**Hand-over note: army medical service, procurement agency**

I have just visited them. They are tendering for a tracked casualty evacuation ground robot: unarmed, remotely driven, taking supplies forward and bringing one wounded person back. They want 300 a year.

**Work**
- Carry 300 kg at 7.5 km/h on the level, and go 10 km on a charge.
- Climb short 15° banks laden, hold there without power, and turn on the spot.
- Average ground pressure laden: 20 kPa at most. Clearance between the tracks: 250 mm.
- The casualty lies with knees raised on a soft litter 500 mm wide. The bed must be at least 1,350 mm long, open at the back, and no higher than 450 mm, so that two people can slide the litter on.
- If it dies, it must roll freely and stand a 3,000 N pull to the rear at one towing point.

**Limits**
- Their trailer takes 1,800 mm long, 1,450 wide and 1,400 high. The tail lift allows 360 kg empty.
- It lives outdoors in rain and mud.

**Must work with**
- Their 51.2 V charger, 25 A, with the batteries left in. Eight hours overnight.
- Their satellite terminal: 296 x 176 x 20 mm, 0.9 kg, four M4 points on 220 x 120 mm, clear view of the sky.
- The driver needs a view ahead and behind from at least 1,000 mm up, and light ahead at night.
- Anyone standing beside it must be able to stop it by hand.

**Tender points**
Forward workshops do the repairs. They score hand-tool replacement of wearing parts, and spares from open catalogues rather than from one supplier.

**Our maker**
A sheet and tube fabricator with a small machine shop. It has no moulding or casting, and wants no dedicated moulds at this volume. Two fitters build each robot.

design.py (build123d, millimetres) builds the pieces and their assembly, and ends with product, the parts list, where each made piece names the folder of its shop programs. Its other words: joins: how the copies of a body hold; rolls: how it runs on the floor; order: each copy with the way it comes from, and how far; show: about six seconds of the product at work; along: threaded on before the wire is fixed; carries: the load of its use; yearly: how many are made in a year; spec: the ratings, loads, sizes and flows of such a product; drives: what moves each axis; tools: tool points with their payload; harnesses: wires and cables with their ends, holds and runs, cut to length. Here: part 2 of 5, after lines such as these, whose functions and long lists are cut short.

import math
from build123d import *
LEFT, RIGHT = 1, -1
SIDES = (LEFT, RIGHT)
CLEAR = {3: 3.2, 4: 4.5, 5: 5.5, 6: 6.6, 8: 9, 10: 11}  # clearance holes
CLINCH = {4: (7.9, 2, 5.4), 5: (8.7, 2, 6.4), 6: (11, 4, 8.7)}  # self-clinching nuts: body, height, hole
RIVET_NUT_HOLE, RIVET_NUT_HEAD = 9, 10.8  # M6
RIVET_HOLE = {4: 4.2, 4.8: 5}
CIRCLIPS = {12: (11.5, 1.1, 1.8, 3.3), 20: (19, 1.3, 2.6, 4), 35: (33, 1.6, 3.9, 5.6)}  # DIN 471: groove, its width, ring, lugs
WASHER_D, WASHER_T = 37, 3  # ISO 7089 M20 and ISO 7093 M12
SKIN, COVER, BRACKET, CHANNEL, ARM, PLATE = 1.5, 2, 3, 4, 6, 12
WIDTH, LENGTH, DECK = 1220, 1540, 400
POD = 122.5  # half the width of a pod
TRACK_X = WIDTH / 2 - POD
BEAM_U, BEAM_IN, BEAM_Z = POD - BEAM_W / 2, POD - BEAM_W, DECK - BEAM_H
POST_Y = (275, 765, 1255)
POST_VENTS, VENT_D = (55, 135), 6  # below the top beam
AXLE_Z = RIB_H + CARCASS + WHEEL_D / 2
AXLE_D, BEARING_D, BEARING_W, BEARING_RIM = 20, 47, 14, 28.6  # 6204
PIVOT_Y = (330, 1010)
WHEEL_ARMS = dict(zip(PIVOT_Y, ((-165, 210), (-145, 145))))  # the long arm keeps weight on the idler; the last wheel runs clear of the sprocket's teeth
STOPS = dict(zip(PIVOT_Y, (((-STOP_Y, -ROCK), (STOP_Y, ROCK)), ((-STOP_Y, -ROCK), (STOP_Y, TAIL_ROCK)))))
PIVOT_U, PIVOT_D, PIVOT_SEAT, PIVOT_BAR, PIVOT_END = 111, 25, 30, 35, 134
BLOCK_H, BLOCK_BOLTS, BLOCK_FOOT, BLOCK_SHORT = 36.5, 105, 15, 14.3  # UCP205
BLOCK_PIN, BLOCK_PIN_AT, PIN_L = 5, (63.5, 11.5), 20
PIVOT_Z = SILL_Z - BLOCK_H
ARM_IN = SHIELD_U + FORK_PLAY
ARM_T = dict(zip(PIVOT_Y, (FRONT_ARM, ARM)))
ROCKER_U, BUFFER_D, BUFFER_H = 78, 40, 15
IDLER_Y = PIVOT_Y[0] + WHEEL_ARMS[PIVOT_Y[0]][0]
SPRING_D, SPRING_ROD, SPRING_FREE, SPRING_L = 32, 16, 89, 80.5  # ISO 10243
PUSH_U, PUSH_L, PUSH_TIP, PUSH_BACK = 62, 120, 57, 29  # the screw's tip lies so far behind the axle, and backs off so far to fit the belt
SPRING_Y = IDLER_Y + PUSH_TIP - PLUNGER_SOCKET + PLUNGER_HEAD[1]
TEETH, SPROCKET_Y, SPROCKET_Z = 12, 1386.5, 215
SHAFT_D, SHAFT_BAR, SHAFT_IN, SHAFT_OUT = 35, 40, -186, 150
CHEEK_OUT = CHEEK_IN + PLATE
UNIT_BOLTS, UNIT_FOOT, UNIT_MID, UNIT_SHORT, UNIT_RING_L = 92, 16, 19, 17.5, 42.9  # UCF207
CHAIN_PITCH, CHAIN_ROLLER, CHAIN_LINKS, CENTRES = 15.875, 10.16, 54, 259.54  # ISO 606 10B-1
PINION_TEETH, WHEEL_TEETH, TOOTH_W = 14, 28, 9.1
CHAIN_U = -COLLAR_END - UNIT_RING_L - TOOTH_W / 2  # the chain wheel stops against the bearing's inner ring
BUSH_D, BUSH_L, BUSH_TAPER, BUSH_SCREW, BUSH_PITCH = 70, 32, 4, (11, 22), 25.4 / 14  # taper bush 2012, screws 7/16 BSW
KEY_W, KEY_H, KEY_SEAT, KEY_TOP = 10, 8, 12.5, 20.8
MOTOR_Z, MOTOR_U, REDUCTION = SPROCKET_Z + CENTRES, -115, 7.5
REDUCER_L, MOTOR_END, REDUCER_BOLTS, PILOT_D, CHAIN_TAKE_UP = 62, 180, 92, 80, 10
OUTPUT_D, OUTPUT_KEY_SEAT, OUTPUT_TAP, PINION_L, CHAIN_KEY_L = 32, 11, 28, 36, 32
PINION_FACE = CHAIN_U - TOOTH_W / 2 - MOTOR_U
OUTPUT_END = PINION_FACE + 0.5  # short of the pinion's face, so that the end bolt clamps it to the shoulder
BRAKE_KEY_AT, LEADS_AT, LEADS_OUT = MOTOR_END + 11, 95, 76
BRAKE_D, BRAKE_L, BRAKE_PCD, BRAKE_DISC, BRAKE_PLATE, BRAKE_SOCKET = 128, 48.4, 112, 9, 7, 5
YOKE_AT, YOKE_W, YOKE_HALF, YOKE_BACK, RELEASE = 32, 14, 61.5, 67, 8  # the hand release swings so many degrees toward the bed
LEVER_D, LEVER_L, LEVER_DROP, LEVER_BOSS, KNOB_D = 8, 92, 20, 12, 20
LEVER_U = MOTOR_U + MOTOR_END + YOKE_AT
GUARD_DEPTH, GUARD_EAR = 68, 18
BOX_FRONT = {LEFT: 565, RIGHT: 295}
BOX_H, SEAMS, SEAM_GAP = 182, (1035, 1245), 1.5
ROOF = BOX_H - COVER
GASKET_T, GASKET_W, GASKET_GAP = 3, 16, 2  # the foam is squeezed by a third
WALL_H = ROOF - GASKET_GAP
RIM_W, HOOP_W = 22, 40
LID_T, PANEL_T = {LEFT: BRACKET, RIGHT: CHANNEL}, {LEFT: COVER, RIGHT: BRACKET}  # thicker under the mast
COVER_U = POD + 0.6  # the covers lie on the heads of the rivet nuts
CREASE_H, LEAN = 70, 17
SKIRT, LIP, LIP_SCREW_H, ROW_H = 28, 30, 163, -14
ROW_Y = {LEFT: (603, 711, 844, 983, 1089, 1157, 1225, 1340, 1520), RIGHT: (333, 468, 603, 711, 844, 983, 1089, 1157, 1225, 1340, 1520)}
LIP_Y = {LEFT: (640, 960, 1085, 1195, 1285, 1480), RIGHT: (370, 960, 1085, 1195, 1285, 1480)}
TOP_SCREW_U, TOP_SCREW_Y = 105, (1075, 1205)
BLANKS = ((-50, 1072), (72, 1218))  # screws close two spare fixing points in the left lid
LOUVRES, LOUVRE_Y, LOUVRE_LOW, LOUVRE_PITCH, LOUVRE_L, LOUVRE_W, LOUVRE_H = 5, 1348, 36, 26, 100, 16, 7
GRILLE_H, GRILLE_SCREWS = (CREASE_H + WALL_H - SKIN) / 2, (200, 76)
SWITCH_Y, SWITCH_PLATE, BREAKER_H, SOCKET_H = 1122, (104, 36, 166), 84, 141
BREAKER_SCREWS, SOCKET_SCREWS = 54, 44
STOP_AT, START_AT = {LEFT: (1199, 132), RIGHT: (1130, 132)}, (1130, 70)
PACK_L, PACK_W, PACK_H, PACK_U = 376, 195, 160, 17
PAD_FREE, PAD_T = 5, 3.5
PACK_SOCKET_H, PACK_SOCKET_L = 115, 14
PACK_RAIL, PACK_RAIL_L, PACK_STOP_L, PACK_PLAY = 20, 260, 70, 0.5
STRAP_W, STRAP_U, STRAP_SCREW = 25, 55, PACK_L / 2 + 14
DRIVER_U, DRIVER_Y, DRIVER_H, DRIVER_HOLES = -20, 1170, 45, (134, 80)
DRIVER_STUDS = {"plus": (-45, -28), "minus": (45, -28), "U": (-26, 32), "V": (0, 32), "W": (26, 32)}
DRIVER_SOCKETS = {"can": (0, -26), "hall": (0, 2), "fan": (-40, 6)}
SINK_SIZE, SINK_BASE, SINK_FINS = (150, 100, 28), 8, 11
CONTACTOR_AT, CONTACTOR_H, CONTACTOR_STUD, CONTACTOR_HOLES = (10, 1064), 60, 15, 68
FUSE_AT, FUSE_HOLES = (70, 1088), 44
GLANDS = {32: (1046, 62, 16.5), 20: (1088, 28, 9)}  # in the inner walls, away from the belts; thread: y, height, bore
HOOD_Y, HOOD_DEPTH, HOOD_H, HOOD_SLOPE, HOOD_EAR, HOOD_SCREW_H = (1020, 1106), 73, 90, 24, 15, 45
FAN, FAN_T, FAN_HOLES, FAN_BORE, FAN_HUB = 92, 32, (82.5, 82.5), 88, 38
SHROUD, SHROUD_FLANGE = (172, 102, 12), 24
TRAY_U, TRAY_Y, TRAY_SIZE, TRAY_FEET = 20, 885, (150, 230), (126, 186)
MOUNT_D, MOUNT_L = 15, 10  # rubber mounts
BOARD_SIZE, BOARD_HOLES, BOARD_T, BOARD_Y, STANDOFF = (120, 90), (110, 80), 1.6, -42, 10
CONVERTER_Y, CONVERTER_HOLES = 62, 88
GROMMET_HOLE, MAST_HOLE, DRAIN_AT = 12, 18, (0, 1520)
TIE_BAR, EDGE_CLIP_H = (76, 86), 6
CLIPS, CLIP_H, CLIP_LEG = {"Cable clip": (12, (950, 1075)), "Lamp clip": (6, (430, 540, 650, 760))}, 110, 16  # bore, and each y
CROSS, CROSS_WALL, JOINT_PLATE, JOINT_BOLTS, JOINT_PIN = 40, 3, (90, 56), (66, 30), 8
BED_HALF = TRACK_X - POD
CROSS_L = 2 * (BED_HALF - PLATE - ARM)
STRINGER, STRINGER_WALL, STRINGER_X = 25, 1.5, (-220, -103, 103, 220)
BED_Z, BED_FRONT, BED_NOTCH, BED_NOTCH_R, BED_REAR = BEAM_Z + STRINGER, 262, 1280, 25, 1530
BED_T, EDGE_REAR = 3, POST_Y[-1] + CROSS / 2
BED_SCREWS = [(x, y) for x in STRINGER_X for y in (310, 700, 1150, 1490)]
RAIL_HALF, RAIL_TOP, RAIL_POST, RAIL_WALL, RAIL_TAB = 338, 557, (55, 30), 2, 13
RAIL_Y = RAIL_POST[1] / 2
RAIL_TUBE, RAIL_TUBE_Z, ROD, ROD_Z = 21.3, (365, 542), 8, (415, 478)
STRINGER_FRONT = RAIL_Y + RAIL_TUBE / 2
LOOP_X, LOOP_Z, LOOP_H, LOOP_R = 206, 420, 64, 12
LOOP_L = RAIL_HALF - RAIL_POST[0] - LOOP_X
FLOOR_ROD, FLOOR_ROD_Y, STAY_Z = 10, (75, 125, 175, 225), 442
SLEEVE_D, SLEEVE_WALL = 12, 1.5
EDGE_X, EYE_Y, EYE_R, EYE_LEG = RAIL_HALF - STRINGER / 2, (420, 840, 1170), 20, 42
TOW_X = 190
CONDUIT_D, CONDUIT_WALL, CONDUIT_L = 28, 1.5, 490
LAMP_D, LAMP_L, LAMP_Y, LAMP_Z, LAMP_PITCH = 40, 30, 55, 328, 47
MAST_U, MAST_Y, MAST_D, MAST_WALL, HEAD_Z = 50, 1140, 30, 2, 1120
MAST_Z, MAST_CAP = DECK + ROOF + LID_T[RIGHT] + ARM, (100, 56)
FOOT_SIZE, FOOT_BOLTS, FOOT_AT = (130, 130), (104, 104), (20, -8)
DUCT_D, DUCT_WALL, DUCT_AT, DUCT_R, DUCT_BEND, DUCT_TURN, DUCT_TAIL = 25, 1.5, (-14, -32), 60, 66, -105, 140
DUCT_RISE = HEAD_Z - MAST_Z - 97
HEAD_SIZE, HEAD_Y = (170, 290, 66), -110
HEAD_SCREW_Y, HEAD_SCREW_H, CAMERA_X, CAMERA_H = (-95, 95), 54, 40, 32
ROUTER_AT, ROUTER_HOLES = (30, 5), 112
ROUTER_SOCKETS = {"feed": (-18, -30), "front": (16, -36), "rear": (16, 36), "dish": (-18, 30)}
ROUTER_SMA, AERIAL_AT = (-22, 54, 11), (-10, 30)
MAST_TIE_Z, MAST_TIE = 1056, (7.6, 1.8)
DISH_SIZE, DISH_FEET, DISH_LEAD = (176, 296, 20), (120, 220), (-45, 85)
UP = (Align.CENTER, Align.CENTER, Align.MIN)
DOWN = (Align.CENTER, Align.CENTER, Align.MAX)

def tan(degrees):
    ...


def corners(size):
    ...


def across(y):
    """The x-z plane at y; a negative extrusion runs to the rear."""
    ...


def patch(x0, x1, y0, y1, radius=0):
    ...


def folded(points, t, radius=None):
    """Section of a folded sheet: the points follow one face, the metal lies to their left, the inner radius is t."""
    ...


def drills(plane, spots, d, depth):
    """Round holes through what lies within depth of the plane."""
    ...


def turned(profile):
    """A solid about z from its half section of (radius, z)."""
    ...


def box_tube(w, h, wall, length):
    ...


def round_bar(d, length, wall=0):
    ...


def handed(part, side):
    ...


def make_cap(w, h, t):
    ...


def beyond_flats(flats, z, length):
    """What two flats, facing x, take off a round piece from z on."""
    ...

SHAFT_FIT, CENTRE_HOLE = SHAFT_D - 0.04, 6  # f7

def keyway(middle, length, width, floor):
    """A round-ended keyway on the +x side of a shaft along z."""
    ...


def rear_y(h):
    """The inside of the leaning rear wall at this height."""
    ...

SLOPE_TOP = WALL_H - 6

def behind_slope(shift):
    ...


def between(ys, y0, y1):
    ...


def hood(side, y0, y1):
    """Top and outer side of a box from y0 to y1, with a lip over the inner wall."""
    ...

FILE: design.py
def louvre(z):
    """The room under a louvre's hood, which opens toward -y, standing on z."""
    with BuildPart() as form:
        with BuildSketch(across(-LOUVRE_W / 2)):
            Polygon((-LOUVRE_L / 2, z), (LOUVRE_L / 2, z), (LOUVRE_L / 2 - LOUVRE_H, z + LOUVRE_H), (LOUVRE_H - LOUVRE_L / 2, z + LOUVRE_H), align=None)
        extrude(amount=-LOUVRE_W)
        split(bisect_by=Plane((0, LOUVRE_W / 2, z), z_dir=(0, -LOUVRE_H, -LOUVRE_W)))
    return form.part


LOUVRE_AT = [(LOUVRE_Y, LOUVRE_LOW + k * LOUVRE_PITCH) for k in range(LOUVRES)]


def motor_cover_blank(side):
    with BuildPart() as cover:
        add(hood(side, SEAMS[1] + SEAM_GAP / 2, LENGTH + SKIN))
        add(behind_slope(SKIN), mode=Mode.SUBTRACT)
    return handed(cover.part, side)


def make_motor_cover(side):
    blank, outside, inside = motor_cover_blank(side), louvre(COVER), louvre(0)
    with BuildPart() as cover:
        add(blank)
        with Locations(*[Plane((side * COVER_U, y, h), x_dir=(0, side, 0), z_dir=(side, 0, 0)) for y, h in LOUVRE_AT]):
            add(outside)
            add(inside, mode=Mode.SUBTRACT)
    return cover.part


MIDDLE = (SEAMS[0] + SEAM_GAP / 2, SEAMS[1] - SEAM_GAP / 2)


def switch_cutouts():
    """For the breaker's rocker and the charge socket, about the middle of the plate at deck level."""
    with BuildSketch() as holes:
        with Locations((0, BREAKER_H)):
            RectangleRounded(21, 39, 2)
            with Locations((0, -BREAKER_SCREWS / 2), (0, BREAKER_SCREWS / 2)):
                Circle(CLEAR[4] / 2)
        with Locations((0, SOCKET_H)):
            RectangleRounded(27, 21, 2)
            with Locations((-SOCKET_SCREWS / 2, 0), (SOCKET_SCREWS / 2, 0)):
                Circle(CLEAR[4] / 2)
    return holes.sketch


def make_service_panel(side):
    outer, cutouts, t = Plane.YZ.offset(COVER_U), switch_cutouts(), PANEL_T[side]
    with BuildPart() as panel:
        with BuildSketch(outer):
            add(patch(*MIDDLE, -SKIRT, ROOF - 2 * t))
            with Locations(*[(y, ROW_H) for y in between(ROW_Y[side], *MIDDLE)]):
                Circle(CLEAR[6] / 2, mode=Mode.SUBTRACT)
            if side == LEFT:
                with Locations((SWITCH_Y, 0)):
                    add(cutouts, mode=Mode.SUBTRACT)
            for spot, d in ((STOP_AT[side], 22.3), (START_AT, 19.2))[:2 if side == RIGHT else 1]:  # IEC 60947-5-1 panel holes; the start button is on the right only
                with Locations(spot):
                    Circle(d / 2, mode=Mode.SUBTRACT)
        extrude(amount=t)
        with BuildSketch(across(SEAMS[0] + HOOP_W / 2 + 1)):
            add(folded([(TOP_SCREW_U - 12, ROOF - t), (COVER_U, ROOF - t), (COVER_U, ROOF - 4 * t)], t))
        extrude(amount=SEAMS[0] - SEAMS[1] + HOOP_W + 2)
        add(drills(Plane.XY.offset(ROOF), [(TOP_SCREW_U, y) for y in TOP_SCREW_Y], CLINCH[6][2], 3), mode=Mode.SUBTRACT)
    return handed(panel.part, side)


def make_switch_plate():
    width, low, high = SWITCH_PLATE
    with BuildPart() as plate:
        with BuildSketch():
            add(patch(-width / 2, width / 2, low, high, 6))
            add(switch_cutouts(), mode=Mode.SUBTRACT)
        extrude(amount=ARM)
    return plate.part


def make_middle_lid(side):
    """The right one carries the mast."""
    top, t, edge = Plane.XY.offset(ROOF), LID_T[side], COVER_U + PANEL_T[side] + 0.5
    with BuildPart() as lid:
        with BuildSketch(across(MIDDLE[0])):
            add(folded([(-POD, BOX_H - LIP), (-POD, ROOF), (edge, ROOF), (edge, ROOF - 4 * t)], t))
        extrude(amount=MIDDLE[0] - MIDDLE[1])
        add(drills(Plane.YZ.offset(-POD), [(y, LIP_SCREW_H) for y in between(LIP_Y[side], *MIDDLE)], CLEAR[6], 4), mode=Mode.SUBTRACT)
        add(drills(top, [(TOP_SCREW_U, y) for y in TOP_SCREW_Y], CLEAR[6], 4), mode=Mode.SUBTRACT)
        if side == RIGHT:
            add(drills(top, [(MAST_U - FOOT_AT[0] + u, MAST_Y + FOOT_AT[1] + y) for u, y in corners(FOOT_BOLTS)], CLEAR[8], 4), mode=Mode.SUBTRACT)
            add(drills(top, [(MAST_U - DUCT_AT[0], MAST_Y + DUCT_AT[1])], MAST_HOLE, 4), mode=Mode.SUBTRACT)
        else:
            add(drills(top, BLANKS, CLINCH[6][2], 4), mode=Mode.SUBTRACT)
    return handed(lid.part, side)


def make_gasket(length):
    """Closed-cell EPDM foam keeps rain out under the covers; the boxes breathe and drain at louvres and skirts"""
    with BuildPart() as gasket:
        Box(GASKET_W, length, GASKET_T, align=(Align.CENTER, Align.MIN, Align.MIN))
    return gasket.part


RIM_GASKET_L = {side: round(rear_y(SLOPE_TOP)) - BOX_FRONT[side] - 6 for side in SIDES}
CROSS_GASKET_L, SIDE_GASKET_L = 2 * POD - RIM_W + 1, WALL_H - SKIN


def make_battery_pad():
    with BuildPart() as pad:
        Box(PACK_W - 2 * PACK_RAIL - 5, PACK_L - 2 * PACK_RAIL - 6, PAD_FREE, align=UP)
    return pad.part


def make_battery_rail(length):
    """An angle on each side of a pack locates it."""
    with BuildPart() as rail:
        with BuildSketch(Plane.XZ):
            add(folded([(0, PACK_RAIL), (0, SKIN), (-PACK_RAIL, SKIN)], SKIN))
        extrude(amount=length / 2, both=True)
    return rail.part


def make_battery_strap():
    """Drawn down by its screws, it presses the pack into the pad."""
    end, top = PACK_L / 2 + PACK_PLAY, PAD_T + PACK_H
    half = [(end, top), (end, 0), (STRAP_SCREW + 8, 0)]
    with BuildPart() as strap:
        with BuildSketch(Plane.YZ):
            add(folded([*[(-y, z) for y, z in half[::-1]], *half], COVER))
        extrude(amount=STRAP_W / 2, both=True)
        add(drills(Plane.XY, [(0, -STRAP_SCREW), (0, STRAP_SCREW)], 7, 2), mode=Mode.SUBTRACT)
    return strap.part


def make_electronics_tray():
    with BuildPart() as tray:
        with BuildSketch():
            RectangleRounded(*TRAY_SIZE, 6)
            with Locations(*corners(TRAY_FEET)):
                Circle(CLEAR[4] / 2, mode=Mode.SUBTRACT)
            with Locations(*[(x, BOARD_Y + y) for x, y in corners(BOARD_HOLES)]):
                Circle(2.1, mode=Mode.SUBTRACT)
            with Locations((-CONVERTER_HOLES / 2, CONVERTER_Y), (CONVERTER_HOLES / 2, CONVERTER_Y)):
                Circle(CLINCH[4][2] / 2, mode=Mode.SUBTRACT)
        extrude(amount=COVER)
    return tray.part


def make_vehicle_board():
    with BuildPart() as board:
        Box(*BOARD_SIZE, BOARD_T, align=UP)
        with Locations(*corners(BOARD_HOLES)):
            Hole(CLEAR[3] / 2)
    return board.part


# ---------------------------------------------------------------- bed

def make_cross_member():
    return box_tube(CROSS, CROSS, CROSS_WALL, CROSS_L)


def make_stringer():
    with BuildPart() as stringer:
        add(box_tube(STRINGER, STRINGER, STRINGER_WALL, BED_REAR - STRINGER_FRONT))
        with Locations(*[across(-STRINGER / 2) * Pos(0, y - STRINGER_FRONT) for x, y in BED_SCREWS if x == STRINGER_X[0]]):
            CounterSinkHole(RIVET_NUT_HOLE / 2, RIVET_NUT_HEAD / 2, 3, 90)
    return stringer.part


def make_edge_stringer():
    """Carries the floor's edge and the ends of the floor rods; the lashing eyes pass through both its walls"""
    with BuildPart() as stringer:
        add(box_tube(STRINGER, STRINGER, STRINGER_WALL, EDGE_REAR - RAIL_POST[1]))
        add(drills(Plane.XZ, [(0, y + leg - RAIL_POST[1]) for y in EYE_Y for leg in (-EYE_R, EYE_R)], FLOOR_ROD + 0.3, STRINGER), mode=Mode.SUBTRACT)
    return stringer.part


def make_conduit():
    return round_bar(CONDUIT_D, CONDUIT_L, CONDUIT_WALL)


def make_bed_floor():
    """Its edges turn up beside the pods; the narrow tail lies between the chain guards."""
    edge, tail = BED_HALF - 4, BED_HALF - GUARD_DEPTH - 7
    with BuildPart() as floor:
        with BuildSketch(across(BED_FRONT)):
            add(folded([(-edge, DECK - BED_Z), (-edge, 0), (edge, 0), (edge, DECK - BED_Z)], BED_T))
        extrude(amount=BED_FRONT - BED_NOTCH)
        with BuildSketch():
            add(patch(-tail, tail, BED_NOTCH - 20, BED_REAR, 10))
        extrude(amount=BED_T)
        fillet([floor.edges().filter_by(Axis.Z).sort_by_distance((s * tail, BED_NOTCH, 0))[0] for s in SIDES], BED_NOTCH_R)
        with BuildSketch():
            with Locations(*BED_SCREWS):
                Circle(CLEAR[6] / 2)
            with Locations(*[(s * EDGE_X, y) for s in SIDES for y in EYE_Y]):
                SlotCenterToCenter(2 * EYE_R, 2 * FLOOR_ROD, rotation=90)
            with Locations(*[(x, y + 130) for x in (-TOW_X, 0, TOW_X) for y in POST_Y]):  # drains
                Circle(5)
            with GridLocations(2 * BED_HALF, 0, 2, 1):  # for the cable hoods
                add(patch(-HOOD_DEPTH - 4, HOOD_DEPTH + 4, HOOD_Y[0] - 5, HOOD_Y[1] + 5, 6))
        extrude(amount=DECK - BED_Z, mode=Mode.SUBTRACT)
    return floor.part


def make_rail_post(tab):
    """Tubes and rods run through it; the middle one reaches lower by tab."""
    low = BEAM_Z - tab
    with BuildPart() as post:
        add(box_tube(*RAIL_POST, RAIL_WALL, RAIL_TOP - low))
        for zs, d in ((RAIL_TUBE_Z, RAIL_TUBE + 0.2), (ROD_Z, ROD + 0.2)):
            add(drills(Plane.YZ, [(0, z - low) for z in zs], d, RAIL_POST[0]), mode=Mode.SUBTRACT)
        if not tab:
            add(drills(Plane.YZ, [(0, STAY_Z - low)], SLEEVE_D + 0.2, RAIL_POST[0]), mode=Mode.SUBTRACT)
    return post.part


def make_stay_sleeve():
    """Keeps the stay's bolt from crushing the post; its welds are dressed flush."""
    return round_bar(SLEEVE_D, RAIL_POST[0], SLEEVE_WALL)


def make_rail_cap():
    return make_cap(*RAIL_POST, SKIN)


def make_rail_tube():
    return round_bar(RAIL_TUBE, 2 * RAIL_HALF, RAIL_WALL)


def make_rail_rod():
    return round_bar(ROD, 2 * RAIL_HALF)


def bent_bar(path, d, wall=0):
    with BuildPart() as bar:
        with BuildSketch(Plane(path @ 0, z_dir=path % 0)):
            Circle(d / 2)
            if wall:
                Circle(d / 2 - wall, mode=Mode.SUBTRACT)
        sweep(path=path)
    return bar.part


def make_rail_loop():
    with BuildLine(Plane.XZ) as path:
        FilletPolyline((0, LOOP_H), (0, 0), (LOOP_L, 0), radius=LOOP_R)
    return bent_bar(path.wire(), ROD)


FLOOR_ROD_L = 2 * (RAIL_HALF + CHANNEL + 2)
FLOOR_ROD_Z = BED_Z + FLOOR_ROD / 2


def make_floor_rod():
    return round_bar(FLOOR_ROD, FLOOR_ROD_L)


def make_rail_stay():
    foot = Vector(FLOOR_ROD_Y[1] - RAIL_Y, FLOOR_ROD_Z - STAY_Z)
    with BuildPart() as stay:
        with BuildSketch():
            SlotCenterPoint(foot / 2, (0, 0), 22)
            Circle(CLEAR[8] / 2, mode=Mode.SUBTRACT)
            with Locations(foot):
                Circle(FLOOR_ROD / 2 + 0.1, mode=Mode.SUBTRACT)
        extrude(amount=CHANNEL / 2, both=True)
    return stay.part


def make_lashing_eye():
    with BuildLine(Plane.YZ) as path:
        Line((-EYE_R, 0), (-EYE_R, EYE_LEG))
        ThreePointArc((-EYE_R, EYE_LEG), (0, EYE_LEG + EYE_R), (EYE_R, EYE_LEG))
        Line((EYE_R, EYE_LEG), (EYE_R, 0))
    return bent_bar(path.wire(), FLOOR_ROD)


def make_towing_eye():
    with BuildPart() as eye:
        with BuildSketch() as outline:
            add(patch(-30, 30, 0, 75))
            fillet(outline.vertices().group_by(Axis.Y)[-1], 28)
            with Locations((0, 45)):
                Circle(14, mode=Mode.SUBTRACT)
        extrude(amount=ARM / 2, both=True)
    return eye.part


def make_lamp_bracket():
    with BuildPart() as bracket:
        with BuildSketch():
            add(patch(-LAMP_PITCH / 2 - 14, LAMP_PITCH / 2 + 14, -14, BEAM_Z - LAMP_Z, 8))
            with Locations((-LAMP_PITCH / 2, 0), (LAMP_PITCH / 2, 0)):
                Circle(5.25, mode=Mode.SUBTRACT)
        extrude(amount=CHANNEL)
    return bracket.part


# ---------------------------------------------------------------- mast

def make_mast_foot():
    with BuildPart() as foot:
        with BuildSketch():
            with Locations(FOOT_AT):
                RectangleRounded(*FOOT_SIZE, 12)
                with Locations(*corners(FOOT_BOLTS)):
                    Circle(CLEAR[8] / 2, mode=Mode.SUBTRACT)
            with Locations(DUCT_AT):
                Circle(DUCT_D / 2 - DUCT_WALL, mode=Mode.SUBTRACT)
            Circle(VENT_D / 2, mode=Mode.SUBTRACT)
        extrude(amount=ARM)
    return foot.part


def make_mast_post():
    return round_bar(MAST_D, HEAD_Z - BRACKET - MAST_Z, MAST_WALL)


def make_mast_cap():
    return make_cap(*MAST_CAP, BRACKET)


def duct_path():
    with BuildLine() as path:
        stem = Line((0, 0), (0, DUCT_RISE))
        knee = JernArc(stem @ 1, stem % 1, DUCT_R, -DUCT_BEND)
        Line(knee @ 1, knee @ 1 + (knee % 1) * DUCT_TAIL)
    return path.wire()


def make_mast_duct():
    """Leads the head's wires up, and braces its overhang."""
    return bent_bar(duct_path(), DUCT_D, DUCT_WALL)


def duct_reach(z):
    """How far the duct's slanted tail stands from its stem at this height."""
    bend = math.radians(DUCT_BEND)
    return DUCT_R * (1 - math.cos(bend)) + (z - MAST_Z - DUCT_RISE - DUCT_R * math.sin(bend)) * math.tan(bend)


def make_mast_tie():
    """A cable tie round post and duct, about the post's axis."""
    width, t = MAST_TIE
    lean = math.asin((MAST_TIE_Z + width / 2 - MAST_Z - DUCT_RISE) / (DUCT_R - DUCT_D / 2))
    duct = Vector(DUCT_AT) + Vector((DUCT_R - DUCT_D / 2) * (1 - math.cos(lean)) - (MAST_D - DUCT_D) / 2, 0).rotate(Axis.Z, DUCT_TURN)
    with BuildPart() as tie:
        with BuildSketch():
            SlotCenterPoint(duct / 2, (0, 0), MAST_D + 2 * t)
            add(patch(MAST_D / 2, MAST_D / 2 + 8, -4, 4))
            SlotCenterPoint(duct / 2, (0, 0), MAST_D, mode=Mode.SUBTRACT)
        extrude(amount=width / 2, both=True)
    return tie.part


def make_head_box():
    w, l, h = HEAD_SIZE
    with BuildPart() as box:
        for plane, half, run, lap in ((Plane.XZ, w / 2, l / 2, 0), (Plane.YZ, l / 2, w / 2, SKIN + 0.5)):
            with BuildSketch(plane):
                add(folded([(-half, h), (-half, 0), (half, 0), (half, h)], SKIN))
            extrude(amount=run - 2 * SKIN - 0.5, both=True)
            with BuildSketch(plane):  # above their bends the walls close the corners
                with GridLocations(2 * half - SKIN, 0, 2, 1):
                    add(patch(-SKIN / 2, SKIN / 2, 3 * SKIN, h))
            extrude(amount=run - lap, both=True)
        with BuildSketch():
            with Locations(Pos(DUCT_AT[0], DUCT_AT[1] - HEAD_Y) * Rot(0, 0, DUCT_TURN) * Pos(duct_reach(HEAD_Z + SKIN / 2), 0)):
                SlotOverall(DUCT_D / math.cos(math.radians(DUCT_BEND)) + SKIN * tan(DUCT_BEND) + 0.4, DUCT_D + 0.2)
            with Locations((-w / 4, 0)):  # drain
                Circle(VENT_D / 2)
            with Locations(ROUTER_AT), GridLocations(0, ROUTER_HOLES, 1, 2):
                Circle(CLINCH[4][2] / 2)
        extrude(amount=SKIN, mode=Mode.SUBTRACT)
        add(drills(Plane.XZ, [(CAMERA_X, CAMERA_H)], 20.3, l), mode=Mode.SUBTRACT)
        add(drills(across(l / 2), [AERIAL_AT], 12.3, 3), mode=Mode.SUBTRACT)
        add(drills(Plane.YZ, [(y, HEAD_SCREW_H) for y in HEAD_SCREW_Y], CLINCH[4][2], w), mode=Mode.SUBTRACT)
    return box.part


def make_head_lid():
    w, l, h = HEAD_SIZE
    with BuildPart() as lid:
        with BuildSketch(Plane.XZ):
            add(folded([(-w / 2, h - 20), (-w / 2, h + SKIN), (w / 2, h + SKIN), (w / 2, h - 20)], SKIN))
        extrude(amount=l / 2 - SKIN - 0.2, both=True)
        with BuildSketch(Plane.YZ):
            add(folded([(-l / 2 - 0.3, h - 10), (-l / 2 - 0.3, h + SKIN), (l / 2 + 0.3, h + SKIN), (l / 2 + 0.3, h - 10)], SKIN))
        extrude(amount=w / 2 - SKIN - 0.5, both=True)
        add(drills(Plane.YZ, [(y, HEAD_SCREW_H) for y in HEAD_SCREW_Y], CLEAR[4], w), mode=Mode.SUBTRACT)
        add(drills(Plane.XY.offset(h), corners(DISH_FEET), CLEAR[4], 4), mode=Mode.SUBTRACT)
        add(drills(Plane.XY.offset(h), [DISH_LEAD], GROMMET_HOLE, 4), mode=Mode.SUBTRACT)
    return lid.part


# ---------------------------------------------------------------- bought: fasteners

def hexagon(flats, height, bore=0):
    with BuildPart() as prism:
        with BuildSketch():
            RegularPolygon(flats / 2, 6, major_radius=False)
            if bore:
                Circle(bore / 2, mode=Mode.SUBTRACT)
        extrude(amount=height)
    return prism.part


def shank(d, length):
    return [(0, -length), (0.4 * d, -length), (d / 2, 0.1 * d - length), (d / 2, 0)]


FLANGE_HEAD = {8: (13, 8.1, 18), 10: (15, 9.2, 22.3), 12: (16, 11.5, 26.6)}  # DIN 6921: flats, height, flange


def make_flange_bolt(d, length):
    flats, height, flange = FLANGE_HEAD[d]
    with BuildPart() as bolt:
        add(turned([*shank(d, length), (flange / 2, 0), (flange / 2, 0.15 * d), (flats / 2 - 0.5, 0.33 * d), (0, 0.33 * d)]))
        add(hexagon(flats, height))
    return bolt.part


def make_hex_bolt(d, length, flats, height):
    with BuildPart() as bolt:
        add(turned([*shank(d, length), (0, 0)]))
        add(hexagon(flats, height))
    return bolt.part


def socket_screw(profile, key, top, depth):
    with BuildPart() as screw:
        add(turned([*profile, (0, top)]))
        with BuildSketch(Plane.XY.offset(top)):
            RegularPolygon(key / 2, 6, major_radius=False)
        extrude(amount=-depth, mode=Mode.SUBTRACT)
    return screw.part


def make_button_screw(d, length):
    head, top, key = {3: (5.7, 1.65, 2), 4: (7.6, 2.2, 2.5), 5: (9.5, 2.75, 3), 6: (10.5, 3.3, 4)}[d]
    return socket_screw([*shank(d, length), (head / 2, 0), (head / 2, 0.2 * top), (0.4 * head, 0.65 * top), (0.24 * head, top)], key, top, 0.6 * top)


def make_cap_screw(d, length, head, key):
    return socket_screw([*shank(d, length), (head / 2, 0), (head / 2, 0.9 * d), (head / 2 - 0.1 * d, d)], key, d, 0.55 * d)


def make_set_screw(d, length):
    return socket_screw(shank(d, length), d / 2, 0, d / 2)


def make_lock_nut(d, flats, height, top):
    with BuildPart() as nut:
        add(hexagon(flats, height))
        Cylinder(0.45 * flats, top, align=UP)
        Hole(d / 2)
    return nut.part


def make_flange_nut():
    with BuildPart() as nut:
        add(turned([(3, 0), (7.1, 0), (7.1, 1.1), (4.5, 2.1), (3, 2.1)]))
        add(hexagon(10, 6, 6))
    return nut.part


def make_washer(bore):
    return round_bar(WASHER_D, WASHER_T, (WASHER_D - bore) / 2)


def make_circlip(shaft):
    groove, width, ring, lugs = CIRCLIPS[shaft]
    with BuildPart() as clip:
        with BuildSketch():
            with Locations((0, 0.2 * ring)):
                Circle(groove / 2 + 0.8 * ring)
            add(patch(-1.3 * lugs, 1.3 * lugs, -groove / 2 - 0.8 * lugs, 0, 1))
            Circle(groove / 2, mode=Mode.SUBTRACT)
            add(patch(-0.3 * lugs, 0.3 * lugs, -shaft, 0), mode=Mode.SUBTRACT)
            with Locations((0, -groove / 2 - 0.3 * lugs)), GridLocations(1.6 * lugs, 0, 2, 1):
                Circle(0.23 * lugs, mode=Mode.SUBTRACT)
        extrude(amount=width - 0.1)
    return clip.part


def make_spring_pin(d, wall):
    with BuildPart() as pin:
        Cylinder(d / 2, PIN_L, align=DOWN)
        chamfer(pin.edges().filter_by(GeomType.CIRCLE), wall / 2)
        Hole(d / 2 - wall)
        Box(d, 0.6, PIN_L, align=(Align.MIN, Align.CENTER, Align.MAX), mode=Mode.SUBTRACT)
    return pin.part


def make_recoil_spring():
    return round_bar(SPRING_D - 1, SPRING_L, (SPRING_D - SPRING_ROD) / 2 - 0.7)


def make_clinch_nut(d):
    body, height, hole = CLINCH[d]
    return turned([(d / 2, -0.9), (hole / 2, -0.9), (hole / 2, 0), (body / 2, 0), (body / 2, height), (d / 2, height)])


def make_rivet_nut(wall, sunk=False):
    """As set, with its collar folded behind the wall."""
    r = RIVET_NUT_HOLE / 2
    head = [(r, r - RIVET_NUT_HEAD / 2), (RIVET_NUT_HEAD / 2, 0), (3.2, 0)] if sunk else [(r, 0), (RIVET_NUT_HEAD / 2, 0), (RIVET_NUT_HEAD / 2, COVER_U - POD), (3.2, COVER_U - POD)]
    return turned([(3, -11), (r - 0.4, -11), (r, -10.6), (r, -wall - 1.6), (6, -wall - 1.6), (6, -wall), (r, -wall), *head, (3.2, -4.5), (3, -4.5)])


def make_blind_rivet(d, grip):
    """As set."""
    return turned([(0, -grip - d), (d / 2, -grip - d), (0.72 * d, -grip - 0.4 * d), (0.72 * d, -grip), (d / 2, -grip), (d / 2, 0),
                   (d, 0), (d, 0.5), (0.65 * d, 0.3 * d), (0.3 * d, 0.38 * d), (0.3 * d, 0.5), (0, 0.5)])


def make_key(width, height, length, outline=SlotOverall):
    with BuildPart() as key:
        with BuildSketch(Plane.YZ):
            outline(length, width, rotation=90)
        extrude(amount=height)
    return key.part


def make_bump_stop():
    return turned([*shank(8, 10), (BUFFER_D / 2, 0), (BUFFER_D / 2, BUFFER_H - 2), (BUFFER_D / 2 - 2, BUFFER_H), (0, BUFFER_H)])


def make_rubber_mount():
    return turned([*shank(4, 6), (MOUNT_D / 2, 0), (MOUNT_D / 2, MOUNT_L), (2, MOUNT_L), (2, MOUNT_L - 6), (0, MOUNT_L - 6)])


# ---------------------------------------------------------------- bought: bearings and drive

def make_bearing_inner():
    return round_bar(BEARING_RIM, BEARING_W, (BEARING_RIM - AXLE_D) / 2)


def make_bearing_outer():
    with BuildPart() as ring:
        Cylinder(BEARING_D / 2, BEARING_W, align=UP)
        chamfer(ring.edges().filter_by(GeomType.CIRCLE), 0.3)
        Hole(BEARING_RIM / 2 + 0.05)
    return ring.part


def make_pillow_block():
    """UCP205 with the outer ring of its insert; the shaft lies along y."""
    hub = 34.5
    with BuildPart() as housing:
        with BuildSketch():
            RectangleRounded(140, 38, 11)
            with Locations((-BLOCK_BOLTS / 2, 0), (BLOCK_BOLTS / 2, 0)):
                SlotOverall(18, 13, mode=Mode.SUBTRACT)
            with Locations((-BLOCK_PIN_AT[0], 0)), GridLocations(0, 2 * BLOCK_PIN_AT[1], 1, 2):
                Circle(BLOCK_PIN / 2, mode=Mode.SUBTRACT)
        extrude(amount=BLOCK_FOOT)
        with BuildSketch(Plane.XZ):
            with Locations((0, BLOCK_H)):
                Circle(hub)
            Polygon((-hub - 4, 7), (hub + 4, 7), (hub, BLOCK_H), (-hub, BLOCK_H), align=None)
        extrude(amount=12, both=True)
        with Locations(Pos(0, 0, BLOCK_H) * Rot(0, 40, 0)):  # grease nipple
            Cylinder(3.5, hub + 3, align=UP)
            Cylinder(2.2, hub + 7, align=UP)
        for y in (-12, 12):
            add(drills(across(y), [(0, BLOCK_H)], 49, 3.5), mode=Mode.SUBTRACT)
        add(drills(Plane.XZ, [(0, BLOCK_H)], 33.8, 14), mode=Mode.SUBTRACT)
    return housing.part


GRUB_TURNS = (-60, 60)
BLOCK_RING, UNIT_RING = (PIVOT_D, 33.7, 6, 15.3), (SHAFT_D, 46.1, 8, 19.4)  # bore, rim, grub screw, its place


def make_insert_ring(bore, rim, grub, grub_at, short, length):
    """The inner ring of a bearing unit, about its middle; two grub screws in the long end lock it to the shaft."""
    with BuildPart() as ring:
        with Locations((0, 0, -short)):
            Cylinder(rim / 2, length, align=UP)
        Hole(bore / 2)
        chamfer(ring.edges().filter_by(GeomType.CIRCLE), 0.6)
        with BuildSketch(*[Plane.YZ.rotated((0, 0, turn)) for turn in GRUB_TURNS]):
            with Locations((0, grub_at)):
                Circle(grub / 2)
        extrude(amount=rim, mode=Mode.SUBTRACT)
    return ring.part


def make_flange_unit():
    """UCF207 with the outer ring of its insert."""
    with BuildPart() as housing:
        with BuildSketch():
            RectangleRounded(117, 117, 12.5)
            with GridLocations(UNIT_BOLTS, UNIT_BOLTS, 2, 2):
                Circle(7, mode=Mode.SUBTRACT)
        extrude(amount=UNIT_FOOT)
        with Locations((0, 0, UNIT_FOOT)):
            Cone(44.5, 41.5, 18, align=UP)
        with Locations(Pos(0, 0, 26) * Rot(0, 90, 0)):  # grease nipple
            Cylinder(3.5, 49, align=UP)
            Cylinder(2.2, 53, align=UP)
        add(turned([(0, 0), (49, 0), (49, 9), (23.1, 9), (23.1, 29), (34, 29), (34, 34), (0, 34)]), mode=Mode.SUBTRACT)
    return housing.part


def pitch_radius(teeth):
    return CHAIN_PITCH / 2 / math.sin(math.pi / teeth)

def chain_sprocket(teeth, bore, hub, length):
    """For 10B-1 chain; a gap and the keyway point along +x."""
    r, seat, half = pitch_radius(teeth), 0.505 * CHAIN_ROLLER, TOOTH_W / 2
    with BuildPart() as sprocket:
        add(turned([(bore / 2, -half), (r + 3.4, -half), (r + 3.4, half), (hub / 2, half), (hub / 2, length - half), (bore / 2, length - half)]))
        with BuildSketch(mode=Mode.PRIVATE) as gap:
            with BuildLine():
                root = CenterArc((0, 0), seat, 115, 130)
                Polyline(root @ 1, root @ 1 + (root % 1) * 7, root @ 0 - (root % 0) * 7, root @ 0)
            make_face()
        with BuildSketch():
            with PolarLocations(r, teeth):
                add(gap.sketch)
        extrude(amount=half, both=True, mode=Mode.SUBTRACT)
        Box(bore / 2 + 3.3, KEY_W, 3 * length, align=(Align.MIN, Align.CENTER, Align.CENTER), mode=Mode.SUBTRACT)
    return sprocket.part


BUSH_FACE = BUSH_L - TOOTH_W / 2
BUSH_SCREWS = [(0, k * (BUSH_D / 2 - 2)) for k in (-1, 1)]


def bush_cone():
    return turned([(0, -TOOTH_W / 2), (BUSH_D / 2 - BUSH_L * tan(BUSH_TAPER), -TOOTH_W / 2), (BUSH_D / 2, BUSH_FACE), (0, BUSH_FACE)])


def make_pinion():
    return chain_sprocket(PINION_TEETH, OUTPUT_D, OUTPUT_D + 20, PINION_L)


def make_chain_wheel():
    with BuildPart() as wheel:
        add(chain_sprocket(WHEEL_TEETH, SHAFT_D, BUSH_D + 20, BUSH_L))
        add(bush_cone(), mode=Mode.SUBTRACT)
        add(drills(Plane.XY.offset(BUSH_FACE), BUSH_SCREWS, *BUSH_SCREW), mode=Mode.SUBTRACT)
    return wheel.part


def make_taper_bush():
    """Slit; its two screws draw it into the chain wheel, and so shut it on the shaft."""
    with BuildPart() as bush:
        add(bush_cone())
        Hole(SHAFT_FIT / 2)
        Box(KEY_TOP, KEY_W, 3 * BUSH_L, align=(Align.MIN, Align.CENTER, Align.CENTER), mode=Mode.SUBTRACT)
        Box(BUSH_D, 2, 3 * BUSH_L, align=(Align.MAX, Align.CENTER, Align.CENTER), mode=Mode.SUBTRACT)
        add(drills(Plane.XY.offset(BUSH_FACE), BUSH_SCREWS, *BUSH_SCREW), mode=Mode.SUBTRACT)
    return bush.part


def chain_pins():
    """The pinion turns about the origin, the chain wheel about (CENTRES, 0)."""
    r1, r2 = pitch_radius(PINION_TEETH), pitch_radius(WHEEL_TEETH)
    a = math.asin((r1 - r2) / CENTRES)
    run, wrap = CENTRES * math.cos(a) / CHAIN_PITCH, WHEEL_TEETH * (0.5 - a / math.pi)
    pins = []
    for k in range(CHAIN_LINKS):
        if k < run:
            pins.append(Vector(math.sin(a), math.cos(a)) * r1 + Vector(math.cos(a), -math.sin(a)) * k * CHAIN_PITCH)
        elif k < run + wrap:
            pins.append(Vector(CENTRES, 0) + Vector(0, r2).rotate(Axis.Z, -math.degrees(a) - (k - run) * 360 / WHEEL_TEETH))
        elif k < 2 * run + wrap:
            pins.append(Vector(CENTRES + r2 * math.sin(a), -r2 * math.cos(a)) - Vector(math.cos(a), math.sin(a)) * (k - run - wrap) * CHAIN_PITCH)
        else:
            pins.append(Vector(0, -r1).rotate(Axis.Z, math.degrees(a) - (k - 2 * run - wrap) * 360 / PINION_TEETH))
    return pins


def make_chain():
    pins = chain_pins()
    with BuildPart() as chain:
        with BuildSketch(Plane.XY.offset(4.85), Plane.XY.offset(-8.25)):
            with Locations(*[Plane((a + b) / 2, x_dir=b - a, z_dir=(0, 0, 1)) for a, b in zip(pins, pins[1:] + pins[:1])]):
                Rectangle(CHAIN_PITCH - 2, 11)
            with Locations(*pins):
                Circle(7.35)
        extrude(amount=3.4)
        add(drills(Plane.XY, pins, CHAIN_ROLLER, 5))
        add(drills(Plane.XY, pins, 5.08, 9.8))
    return chain.part


def make_reducer_housing():
    """The output face is z = 0; the ring gear, the output bearings and the lip seal are part of it."""
    with BuildPart() as housing:
        with BuildSketch():
            RectangleRounded(115, 115, 10)
            with GridLocations(REDUCER_BOLTS, REDUCER_BOLTS, 2, 2):
                Circle(5, mode=Mode.SUBTRACT)
        extrude(amount=14)
        with BuildSketch(Plane.XY.offset(REDUCER_L)):
            RectangleRounded(130, 130, 14)
        extrude(amount=-10)
        Cylinder(56, REDUCER_L, align=UP)
        Cylinder(PILOT_D / 2, 3, align=DOWN)
        add(turned([(0, -3), (20.05, -3), (20.05, 31.9), (48, 31.9), (48, REDUCER_L), (0, REDUCER_L)]), mode=Mode.SUBTRACT)
    return housing.part


def make_planet_carrier():
    """With its three planets at their pitch circles, and the output shaft."""
    r, shoulder, floor = OUTPUT_D / 2, PINION_FACE + PINION_L, OUTPUT_END + OUTPUT_TAP
    with BuildPart() as carrier:
        add(turned([(0, floor), (6, floor), (6, OUTPUT_END), (r - 1, OUTPUT_END), (r, OUTPUT_END + 1), (r, shoulder), (20, shoulder),
                    (20, -5), (22, -5), (22, -3.1), (20, -3.1), (20, 32), (42, 32), (42, 38), (0, 38)]))
        with BuildSketch(Plane.XY.offset(38)):
            with PolarLocations(27.7, 3):
                Circle(20)
        extrude(amount=20)
        add(keyway(OUTPUT_END + CHAIN_KEY_L / 2, CHAIN_KEY_L + KEY_W, KEY_W, OUTPUT_KEY_SEAT), mode=Mode.SUBTRACT)
    return carrier.part


BRAKE_SCREWS = [Vector(0, BRAKE_PCD / 2).rotate(Axis.Z, turn) for turn in (0, 120, 240)]


def make_motor_housing():
    """Ribbed shell with both bearing shields; the brake rubs on the iron rear shield."""
    with BuildPart() as housing:
        with BuildSketch(Plane.XY.offset(REDUCER_L)):
            RectangleRounded(130, 130, 14)
        extrude(amount=10)
        with Locations((0, 0, REDUCER_L)):
            Cylinder(60, MOTOR_END - REDUCER_L, align=UP)
            with GridLocations(102, 102, 2, 2):
                Cylinder(6.5, 18, align=UP)
        with Locations(*[(0, 0, z) for z in range(REDUCER_L + 22, MOTOR_END - 18, 11)]):
            Cylinder(65, 3)
        with Locations((0, 0, MOTOR_END)):
            Cylinder(65, 16, align=DOWN)
        with Locations((0, -LEADS_OUT, LEADS_AT + 10)):
            Box(28, 20, 62, align=(Align.CENTER, Align.MIN, Align.CENTER))
        add(turned([(0, REDUCER_L), (10.05, REDUCER_L), (10.05, 74), (56, 74), (56, 162), (10.05, 162), (10.05, MOTOR_END), (0, MOTOR_END)]), mode=Mode.SUBTRACT)
        add(drills(Plane.XY.offset(MOTOR_END), BRAKE_SCREWS, 6, 14), mode=Mode.SUBTRACT)
    return housing.part


def make_motor_stator():
    return turned([(33, 88), (36, 88), (36, 77), (52, 77), (52, 88), (56, 88), (56, 148), (52, 148), (52, 159), (36, 159), (36, 148), (33, 148)])


def make_motor_rotor():
    """Sun pinion, magnets and the keyed tail for the brake."""
    with BuildPart() as rotor:
        add(turned([(0, 39), (7.4, 39), (7.4, 60), (10, 60), (10, 74.1), (13, 74.1), (13, 88), (32.3, 88), (32.3, 148), (13, 148), (13, 161.9), (10, 161.9),
                    (10, MOTOR_END), (9.5, MOTOR_END), (9.5, MOTOR_END + 23), (8.5, MOTOR_END + 24), (0, MOTOR_END + 24)]))
        add(keyway(BRAKE_KEY_AT, 20, 6, 6), mode=Mode.SUBTRACT)
    return rotor.part


def make_brake_body():
    """Coil, springs and three sleeves, in a closed case that seals on the motor's shield; the release yoke turns on its two cam pins, between two lugs."""
    low, r, lug = BRAKE_DISC + BRAKE_PLATE + 0.2, BRAKE_D / 2, YOKE_BACK + 1
    released = YOKE_AT - YOKE_W / 2 / math.cos(math.radians(RELEASE)) - lug * tan(RELEASE)
    with BuildPart() as body:
        add(turned([(17.5, low), (r - 2, low), (r - 2, 0), (r, 0), (r, BRAKE_L - 1.3), (r - 1.3, BRAKE_L), (0, BRAKE_L), (0, BRAKE_L - 2), (17.5, BRAKE_L - 2)]))
        add(beyond_flats(2 * YOKE_HALF - 0.4, low + 3, BRAKE_L), mode=Mode.SUBTRACT)
        add(drills(Plane.YZ, [(0, YOKE_AT)], 8, YOKE_HALF + BRACKET + 1))
        add(drills(across(-r), [(0, YOKE_AT)], 8, BRAKE_SOCKET))
        with BuildSketch(Plane.YZ):
            for z in (released - 4, YOKE_AT + YOKE_W / 2):
                add(patch(r - 1, lug, z, z + 4))
        extrude(amount=5, both=True)
        with Locations(*BRAKE_SCREWS):
            Cylinder(5, low + 1, align=UP)
            Hole(3.2)
    return body.part


def make_release_yoke():
    """It latches past centre with the brake lifted, and its switch then opens the stop loop"""
    with BuildPart() as yoke:
        with BuildSketch():
            add(folded([(-8, YOKE_HALF), (YOKE_BACK, YOKE_HALF), (YOKE_BACK, -YOKE_HALF), (-8, -YOKE_HALF)], BRACKET, 30))
        extrude(amount=YOKE_W / 2, both=True)
        with BuildSketch(Plane.YZ.offset(YOKE_BACK)):
            with Locations((-LEVER_DROP, 0)):
                Circle(YOKE_W / 2 - 0.5)
        extrude(amount=LEVER_BOSS)
        add(drills(Plane.YZ.offset(YOKE_BACK), [(-LEVER_DROP, 0)], LEVER_D, LEVER_BOSS), mode=Mode.SUBTRACT)
        add(drills(Plane.XZ, [(0, 0)], 8.1, BRAKE_D), mode=Mode.SUBTRACT)
    return yoke.part


def make_release_lever():
    with BuildPart() as lever:
        Cylinder(LEVER_D / 2, LEVER_L, align=UP)
        with Locations((0, 0, LEVER_L + KNOB_D / 2 - 1.5)):
            Sphere(KNOB_D / 2)
    return lever.part


def make_brake_armature():
    with BuildPart() as plate:
        with BuildSketch(Plane.XY.offset(BRAKE_DISC)):
            Circle(BRAKE_D / 2 - 2.3)
            Circle(17.5, mode=Mode.SUBTRACT)
            with Locations(*BRAKE_SCREWS):
                Circle(5.1, mode=Mode.SUBTRACT)
        extrude(amount=BRAKE_PLATE)
    return plate.part


def make_brake_disc():
    with BuildPart() as disc:
        add(turned([(9.5, 0), (50, 0), (50, BRAKE_DISC), (17, BRAKE_DISC), (17, 20), (9.5, 20)]))
        Box(12.3, 6, 20, align=(Align.MIN, Align.CENTER, Align.MIN), mode=Mode.SUBTRACT)
    return disc.part


# ---------------------------------------------------------------- bought: electrics

def make_battery():
    with BuildPart() as pack:
        with BuildSketch():
            RectangleRounded(PACK_W, PACK_L, 6)
        extrude(amount=PACK_H)
        chamfer(pack.edges().group_by(Axis.Z)[-1], 2)
        with Locations((0, PACK_L / 2, PACK_SOCKET_H)):  # SB50 socket
            Box(42, 2 * PACK_SOCKET_L, 22)
        with Locations((0, 0, PACK_H)), GridLocations(0, 230, 1, 2):  # two sunk handles, between the straps
            Box(80, 110, 42, align=DOWN, mode=Mode.SUBTRACT)
            Box(20, 110, 14, align=DOWN)
    return pack.part


STUD_SEAT, STUD_L, LUG_T = 6, 16, 2  # room for three lugs and a flange nut


def terminal_stud():
    """An M6 stud on its insulating seat."""
    return turned([(0, 0), (7, 0), (7, STUD_SEAT), (3, STUD_SEAT), (3, STUD_SEAT + STUD_L), (0, STUD_SEAT + STUD_L)])


def make_motor_controller():
    stud = terminal_stud()
    with BuildPart() as case:
        with BuildSketch():
            RectangleRounded(DRIVER_HOLES[0] + 16, DRIVER_HOLES[1] + 16, 6)
            with Locations(*corners(DRIVER_HOLES)):
                Circle(CLEAR[5] / 2, mode=Mode.SUBTRACT)
        extrude(amount=6)
        with BuildSketch():
            RectangleRounded(DRIVER_HOLES[0] - 16, DRIVER_HOLES[1] + 12, 6)
        extrude(amount=DRIVER_H)
        with GridLocations(0, 9, 1, 7):  # cooling fins
            Box(DRIVER_HOLES[0] + 10, 2.5, DRIVER_H - 8, align=UP)
        with Locations(*[(x, y, DRIVER_H) for x, y in DRIVER_STUDS.values()]):
            add(stud)
        with Locations(*[(x, y, DRIVER_H) for x, y in DRIVER_SOCKETS.values()]):
            Box(14, 11, 4, align=UP)
    return case.part


def make_heat_sink():
    """Hangs under a controller in the open air; the floor between them is left bare and takes heat paste"""
    w, l, h = SINK_SIZE
    with BuildPart() as sink:
        Box(w, l, SINK_BASE, align=DOWN)
        with GridLocations((w - 2) / (SINK_FINS - 1), 0, SINK_FINS, 1):
            Box(2, l, h, align=DOWN)
        add(drills(Plane.XY, corners(DRIVER_HOLES), 5, SINK_BASE), mode=Mode.SUBTRACT)
    return sink.part


def make_fan_frame():
    """It blows toward -z."""
    with BuildPart() as frame:
        with BuildSketch():
            RectangleRounded(FAN, FAN, 4)
            Circle(FAN_BORE / 2, mode=Mode.SUBTRACT)
            with Locations(*corners(FAN_HOLES)):
                Circle(CLEAR[4] / 2, mode=Mode.SUBTRACT)
        extrude(amount=FAN_T)
        with BuildSketch():
            Circle(FAN_HUB / 2)
            Rectangle(FAN, 4)
            Rectangle(4, FAN)
        extrude(amount=3)
        Cylinder(4, FAN_T - 8, align=UP)
    return frame.part


def make_fan_rotor():
    with BuildPart() as rotor:
        add(turned([(4, 4), (FAN_HUB / 2, 4), (FAN_HUB / 2, FAN_T - 1), (0, FAN_T - 1), (0, FAN_T - 8), (4, FAN_T - 8)]))
        with BuildSketch(*[Plane.YZ.rotated((0, 0, k * 360 / 7)).offset(FAN_HUB / 2 - 4) for k in range(7)]):
            with Locations((0, FAN_T / 2 + 1.5)):
                Rectangle(30, 1.2, rotation=50)
        extrude(amount=(FAN_BORE - FAN_HUB) / 2 + 1.5)
    return rotor.part


def make_contactor():
    stud = terminal_stud()
    with BuildPart() as case:
        with BuildSketch():
            SlotCenterToCenter(CONTACTOR_HOLES, 16)
        extrude(amount=6)
        Cylinder(26, CONTACTOR_H - STUD_SEAT, align=UP)
        with GridLocations(CONTACTOR_HOLES, 0, 2, 1):
            Hole(CLEAR[5] / 2)
        with Locations((-CONTACTOR_STUD, 0, CONTACTOR_H - STUD_SEAT), (CONTACTOR_STUD, 0, CONTACTOR_H - STUD_SEAT)):
            add(stud)
    return case.part


def make_fuse_holder():
    with BuildPart() as holder:
        with BuildSketch():
            SlotCenterToCenter(FUSE_HOLES, 12)
        extrude(amount=3)
        Box(30, 16, 26, align=UP)
        with GridLocations(FUSE_HOLES, 0, 2, 1):
            Hole(CLEAR[4] / 2)
    return holder.part


BREAKER_DEPTH, BREAKER_STUD = 52, 20


def make_breaker():
    """Its face lies on z = 0, against the inside of the panel."""
    stud = terminal_stud()
    with BuildPart() as breaker:
        Box(26, BREAKER_SCREWS + 10, BREAKER_DEPTH, align=DOWN)
        with BuildSketch(Plane.YZ):  # rocker
            Polygon((-18, 0), (18, 0), (18, 8), (0, 8), (-18, 11), align=None)
        extrude(amount=9.5, both=True)
        add(drills(Plane.XY, [(0, -BREAKER_SCREWS / 2), (0, BREAKER_SCREWS / 2)], 4, 10), mode=Mode.SUBTRACT)
        with Locations(*[Location((0, y, -BREAKER_DEPTH), (180, 0, 0)) for y in (-BREAKER_STUD, BREAKER_STUD)]):
            add(stud)
    return breaker.part


def make_charge_socket():
    with BuildPart() as socket:
        with BuildSketch():
            RectangleRounded(SOCKET_SCREWS + 12, 38, 5)
            with GridLocations(SOCKET_SCREWS, 0, 2, 1):
                Circle(CLEAR[4] / 2, mode=Mode.SUBTRACT)
        extrude(amount=2.5)
        with BuildSketch():  # dust cap
            RectangleRounded(32, 30, 5)
        extrude(amount=8)
        with BuildSketch():
            RectangleRounded(26, 20, 2)
        extrude(amount=-34)
    return socket.part


def make_converter():
    with BuildPart() as case:
        with BuildSketch():
            SlotCenterToCenter(CONVERTER_HOLES, 14)
        extrude(amount=3)
        Box(74, 64, 24, align=UP)
        with GridLocations(9, 0, 9, 1):
            Box(2, 64, 32, align=UP)
        with GridLocations(CONVERTER_HOLES, 0, 2, 1):
            Hole(CLEAR[4] / 2)
    return case.part


def make_stop_body():
    return turned([(0, -13), (11, -13), (11, 0), (14.75, 0), (14.75, 10), (13.75, 11), (0, 11)])


def make_stop_head():
    with BuildPart() as head:
        add(turned([(0, 11), (9, 11), (9, 20), (20, 20), (20, 39), (0, 39)]))
        fillet(head.edges().group_by(Axis.Z)[-1], 9.5)
    return head.part


def make_stop_contacts():
    with BuildPart() as contacts:
        with Locations((0, 0, -13)):
            Box(29.5, 29.5, 6, align=DOWN)
            with GridLocations(10, 0, 2, 1):
                Box(9.7, 38, 34, align=DOWN)
    return contacts.part


def make_start_button():
    return turned([(0, -30), (8.5, -30), (8.5, -16), (9.5, -16), (9.5, 0), (11, 0), (11, 1.2), (10.2, 2), (7.25, 2), (7.25, 2.3), (0, 2.3)])


def make_gland(d):
    bore = GLANDS[d][2]
    with BuildPart() as gland:
        add(turned([(0, -10), (d / 2, -10), (d / 2, 22), (bore / 2 + 2, 27), (0, 27)]))
        with BuildSketch(Plane.XY, Plane.XY.offset(12)):
            RegularPolygon(d / 2 + 2, 6, major_radius=False)
        extrude(amount=7)
        Hole(bore / 2)
    return gland.part


def make_grommet(hole, bore):
    r = hole / 2
    return turned([(bore / 2, -1.5), (r + 2, -1.5), (r + 2, 0), (r, 0), (r, SKIN), (r + 2, SKIN), (r + 2, SKIN + 1.5), (bore / 2, SKIN + 1.5)])


def make_rail_plug():
    """Three thin ribs, larger than the bore, fold back in it."""
    r = RAIL_TUBE / 2 - RAIL_WALL
    ribs = [point for z in (-11, -8, -5) for point in ((r - 1.2, z), (r + 0.2, z + 1), (r + 0.2, z + 1.5), (r - 1.2, z + 1.5))]
    return turned([(0, 0), (r - 2.5, 0), (r - 2.5, -11), *ribs, (r - 1.2, 0), (RAIL_TUBE / 2, 0), (RAIL_TUBE / 2 - 1, 2), (0, 2)])


def make_stringer_plug():
    bore = STRINGER - 2 * STRINGER_WALL
    with BuildPart() as plug:
        add(make_cap(STRINGER, STRINGER, 4))
        with BuildSketch():
            RectangleRounded(bore, bore, STRINGER_WALL / 2)
            Rectangle(bore - 4, bore - 4, mode=Mode.SUBTRACT)
        extrude(amount=-12)
    return plug.part


def make_bush(hole):
    r = hole / 2
    return turned([(r - 1.5, -10), (r - 0.5, -10), (r, -9), (r, 0), (r + 1.5, 0), (r + 1.5, 3), (r, 3), (r - 1.5, 1.5)])


CLIP_BAND, CLIP_T = 2.3, 1.8


def make_p_clip(bore):
    """Band and rubber liner as one; the rivet is at the origin, the bundle runs along y."""
    r = bore / 2 + CLIP_BAND
    with BuildPart() as clip:
        with BuildSketch(Plane.XZ):
            add(patch(-CLIP_LEG, 6, 0, CLIP_T))
            with Locations((-CLIP_LEG, r)):
                Circle(r)
                Circle(bore / 2, mode=Mode.SUBTRACT)
        extrude(amount=6, both=True)
        Hole(RIVET_HOLE[4] / 2)
    return clip.part


def make_edge_clip():
    """Pushed onto a sheet's edge at z = 0; a cable tie passes under its bridge."""
    with BuildPart() as clip:
        Box(8, 10, 2 * EDGE_CLIP_H)
        Box(8, SKIN, EDGE_CLIP_H, align=DOWN, mode=Mode.SUBTRACT)
        with Locations((0, 0, EDGE_CLIP_H / 2)):
            Box(8, 6, 2.4, mode=Mode.SUBTRACT)
    return clip.part


def make_lamp():
    """It shines along +z; its wires leave through the M10 x 1 stud."""
    r = LAMP_D / 2
    return turned([(0, -12), (5, -12), (5, 0), (r - 2, 0), (r, 2), (r, LAMP_L - 1), (r - 1, LAMP_L), (r - 3, LAMP_L), (r - 3, LAMP_L - 3), (0, LAMP_L - 3)])


def make_lamp_lens():
    r = LAMP_D / 2 - 3
    return turned([(0, LAMP_L - 3), (r, LAMP_L - 3), (r, LAMP_L), (r - 5, LAMP_L + 1.5), (0, LAMP_L + 1.5)])


def make_camera():
    return turned([(0, -26), (10, -26), (10, 0), (14, 0), (14, 6), (11, 10), (7, 10), (6, 8), (0, 8)])


ROUTER_H = 24


def make_router():
    with BuildPart() as case:
        with BuildSketch():
            SlotCenterToCenter(ROUTER_HOLES, 14, rotation=90)
        extrude(amount=3)
        with BuildSketch():
            RectangleRounded(70, 98, 4)
        extrude(amount=ROUTER_H - 3)
        with Locations(*ROUTER_SOCKETS.values()):
            Box(16, 10, ROUTER_H, align=UP)
        add(drills(across(ROUTER_SMA[1] - 5), [ROUTER_SMA[::2]], 6.35, 5))
        with GridLocations(0, ROUTER_HOLES, 1, 2):
            Hole(CLEAR[4] / 2)
    return case.part


def make_aerial():
    return turned([(0, -12), (6, -12), (6, 0), (20, 0), (20, 10), (16, 15), (0, 15)])


def make_terminal():
    with BuildPart() as panel:
        with BuildSketch():
            RectangleRounded(*DISH_SIZE[:2], 12)
        extrude(amount=DISH_SIZE[2])
        fillet(panel.edges().group_by(Axis.Z)[-1], 3)
        chamfer(panel.edges().group_by(Axis.Z)[0], 8)
        add(drills(Plane.XY, corners(DISH_FEET), 4, 8), mode=Mode.SUBTRACT)
    return panel.part


# ---------------------------------------------------------------- where the copies stand

X, Y, Z = Vector(1, 0, 0), Vector(0, 1, 0), Vector(0, 0, 1)
BOTH = (-1, 1)


def pod(side, u, y, z):
    return Vector(side * (TRACK_X + u), y, z)


def at(point, way=Z, x=None):
    """A place whose z points along way."""
    return Plane(point, x_dir=x or (Y if abs(way.X) > 0.9 else X), z_dir=way).location


def turned_over(z):
    return Pos(0, 0, z) * Rot(180, 0, 0)


def grub_screws(rings, shaft, grub, grub_at):
    return [ring * Rot(0, 0, turn) * at((shaft / 2 + grub, 0, grub_at), X) for ring in rings for turn in GRUB_TURNS]


def toward_pin(pin):
    """From a chain sprocket's axis to one of its rollers; the chain's x points down."""
    return Vector(0, pin.Y, -pin.X).normalized()


PINION_WAY = toward_pin(chain_pins()[0])
SHAFT_WAY = toward_pin(chain_pins()[CHAIN_LINKS // 3] - Vector(CENTRES, 0))
FRAMES = [(s, k) for s in SIDES for k in BOTH]  # k: -1 the inner frame, 1 the outer
BOGIES = [(s, y) for s in SIDES for y in PIVOT_Y]
WHEELS = [(s, y + arm) for s, y in BOGIES for arm in WHEEL_ARMS[y]]
ROAD_WHEELS = [(s, y) for s, y in WHEELS if y != IDLER_Y]
ARM_OUT = {y + arm: ARM_IN + ARM_T[y] for y in PIVOT_Y for arm in WHEEL_ARMS[y]}  # the arms' outer faces, at each wheel
SPRINGS = [at(pod(s, k * PUSH_U, SPRING_Y, AXLE_Z), Y) for s, k in FRAMES]
SHAFTS = [at(pod(s, 0, SPROCKET_Y, SPROCKET_Z), s * X, SHAFT_WAY) for s in SIDES]
MOTORS = [at(pod(s, MOTOR_U, SPROCKET_Y, MOTOR_Z), s * X, -s * Z) for s in SIDES]
OUTPUTS = [at(pod(s, MOTOR_U, SPROCKET_Y, MOTOR_Z), s * X, PINION_WAY) for s in SIDES]
PINIONS = [place * Pos(0, 0, CHAIN_U - MOTOR_U) for place in OUTPUTS]
CHAIN_WHEELS = [place * turned_over(CHAIN_U) for place in SHAFTS]
BRAKES = [place * Pos(0, 0, MOTOR_END) for place in MOTORS]
YOKES = [at(pod(s, LEVER_U, SPROCKET_Y, MOTOR_Z), X) for s in SIDES]
GRILLES = [at(pod(s, 0, rear_y(GRILLE_H), DECK + GRILLE_H), -Y.rotate(Axis.X, LEAN), s * X) for s in SIDES]
FANS = [place * Pos(0, 0, SHROUD[2] + SKIN) for place in GRILLES]
UNITS = [at(pod(s, k * CHEEK_OUT, SPROCKET_Y, SPROCKET_Z), s * k * X) for s, k in FRAMES]
BLOCK_RINGS = [at(pod(s, k * PIVOT_U, y, PIVOT_Z), s * k * X, -Z) for s, y in BOGIES for k in BOTH]
UNIT_RINGS = [at(pod(s, k * (CHEEK_OUT + UNIT_MID), SPROCKET_Y, SPROCKET_Z), s * k * X, Z) for s, k in FRAMES]
STOP_SEATS = [Pos(pod(s, -PIVOT_U, y, PIVOT_Z)) * Rot(-angle, 0, 0) * at((0, arm, BLOCK_H - BUFFER_H), Z, s * X) for s, y in BOGIES for arm, angle in STOPS[y]]
SCREEN_U = -CHEEK_OUT - UNIT_FOOT - BRACKET
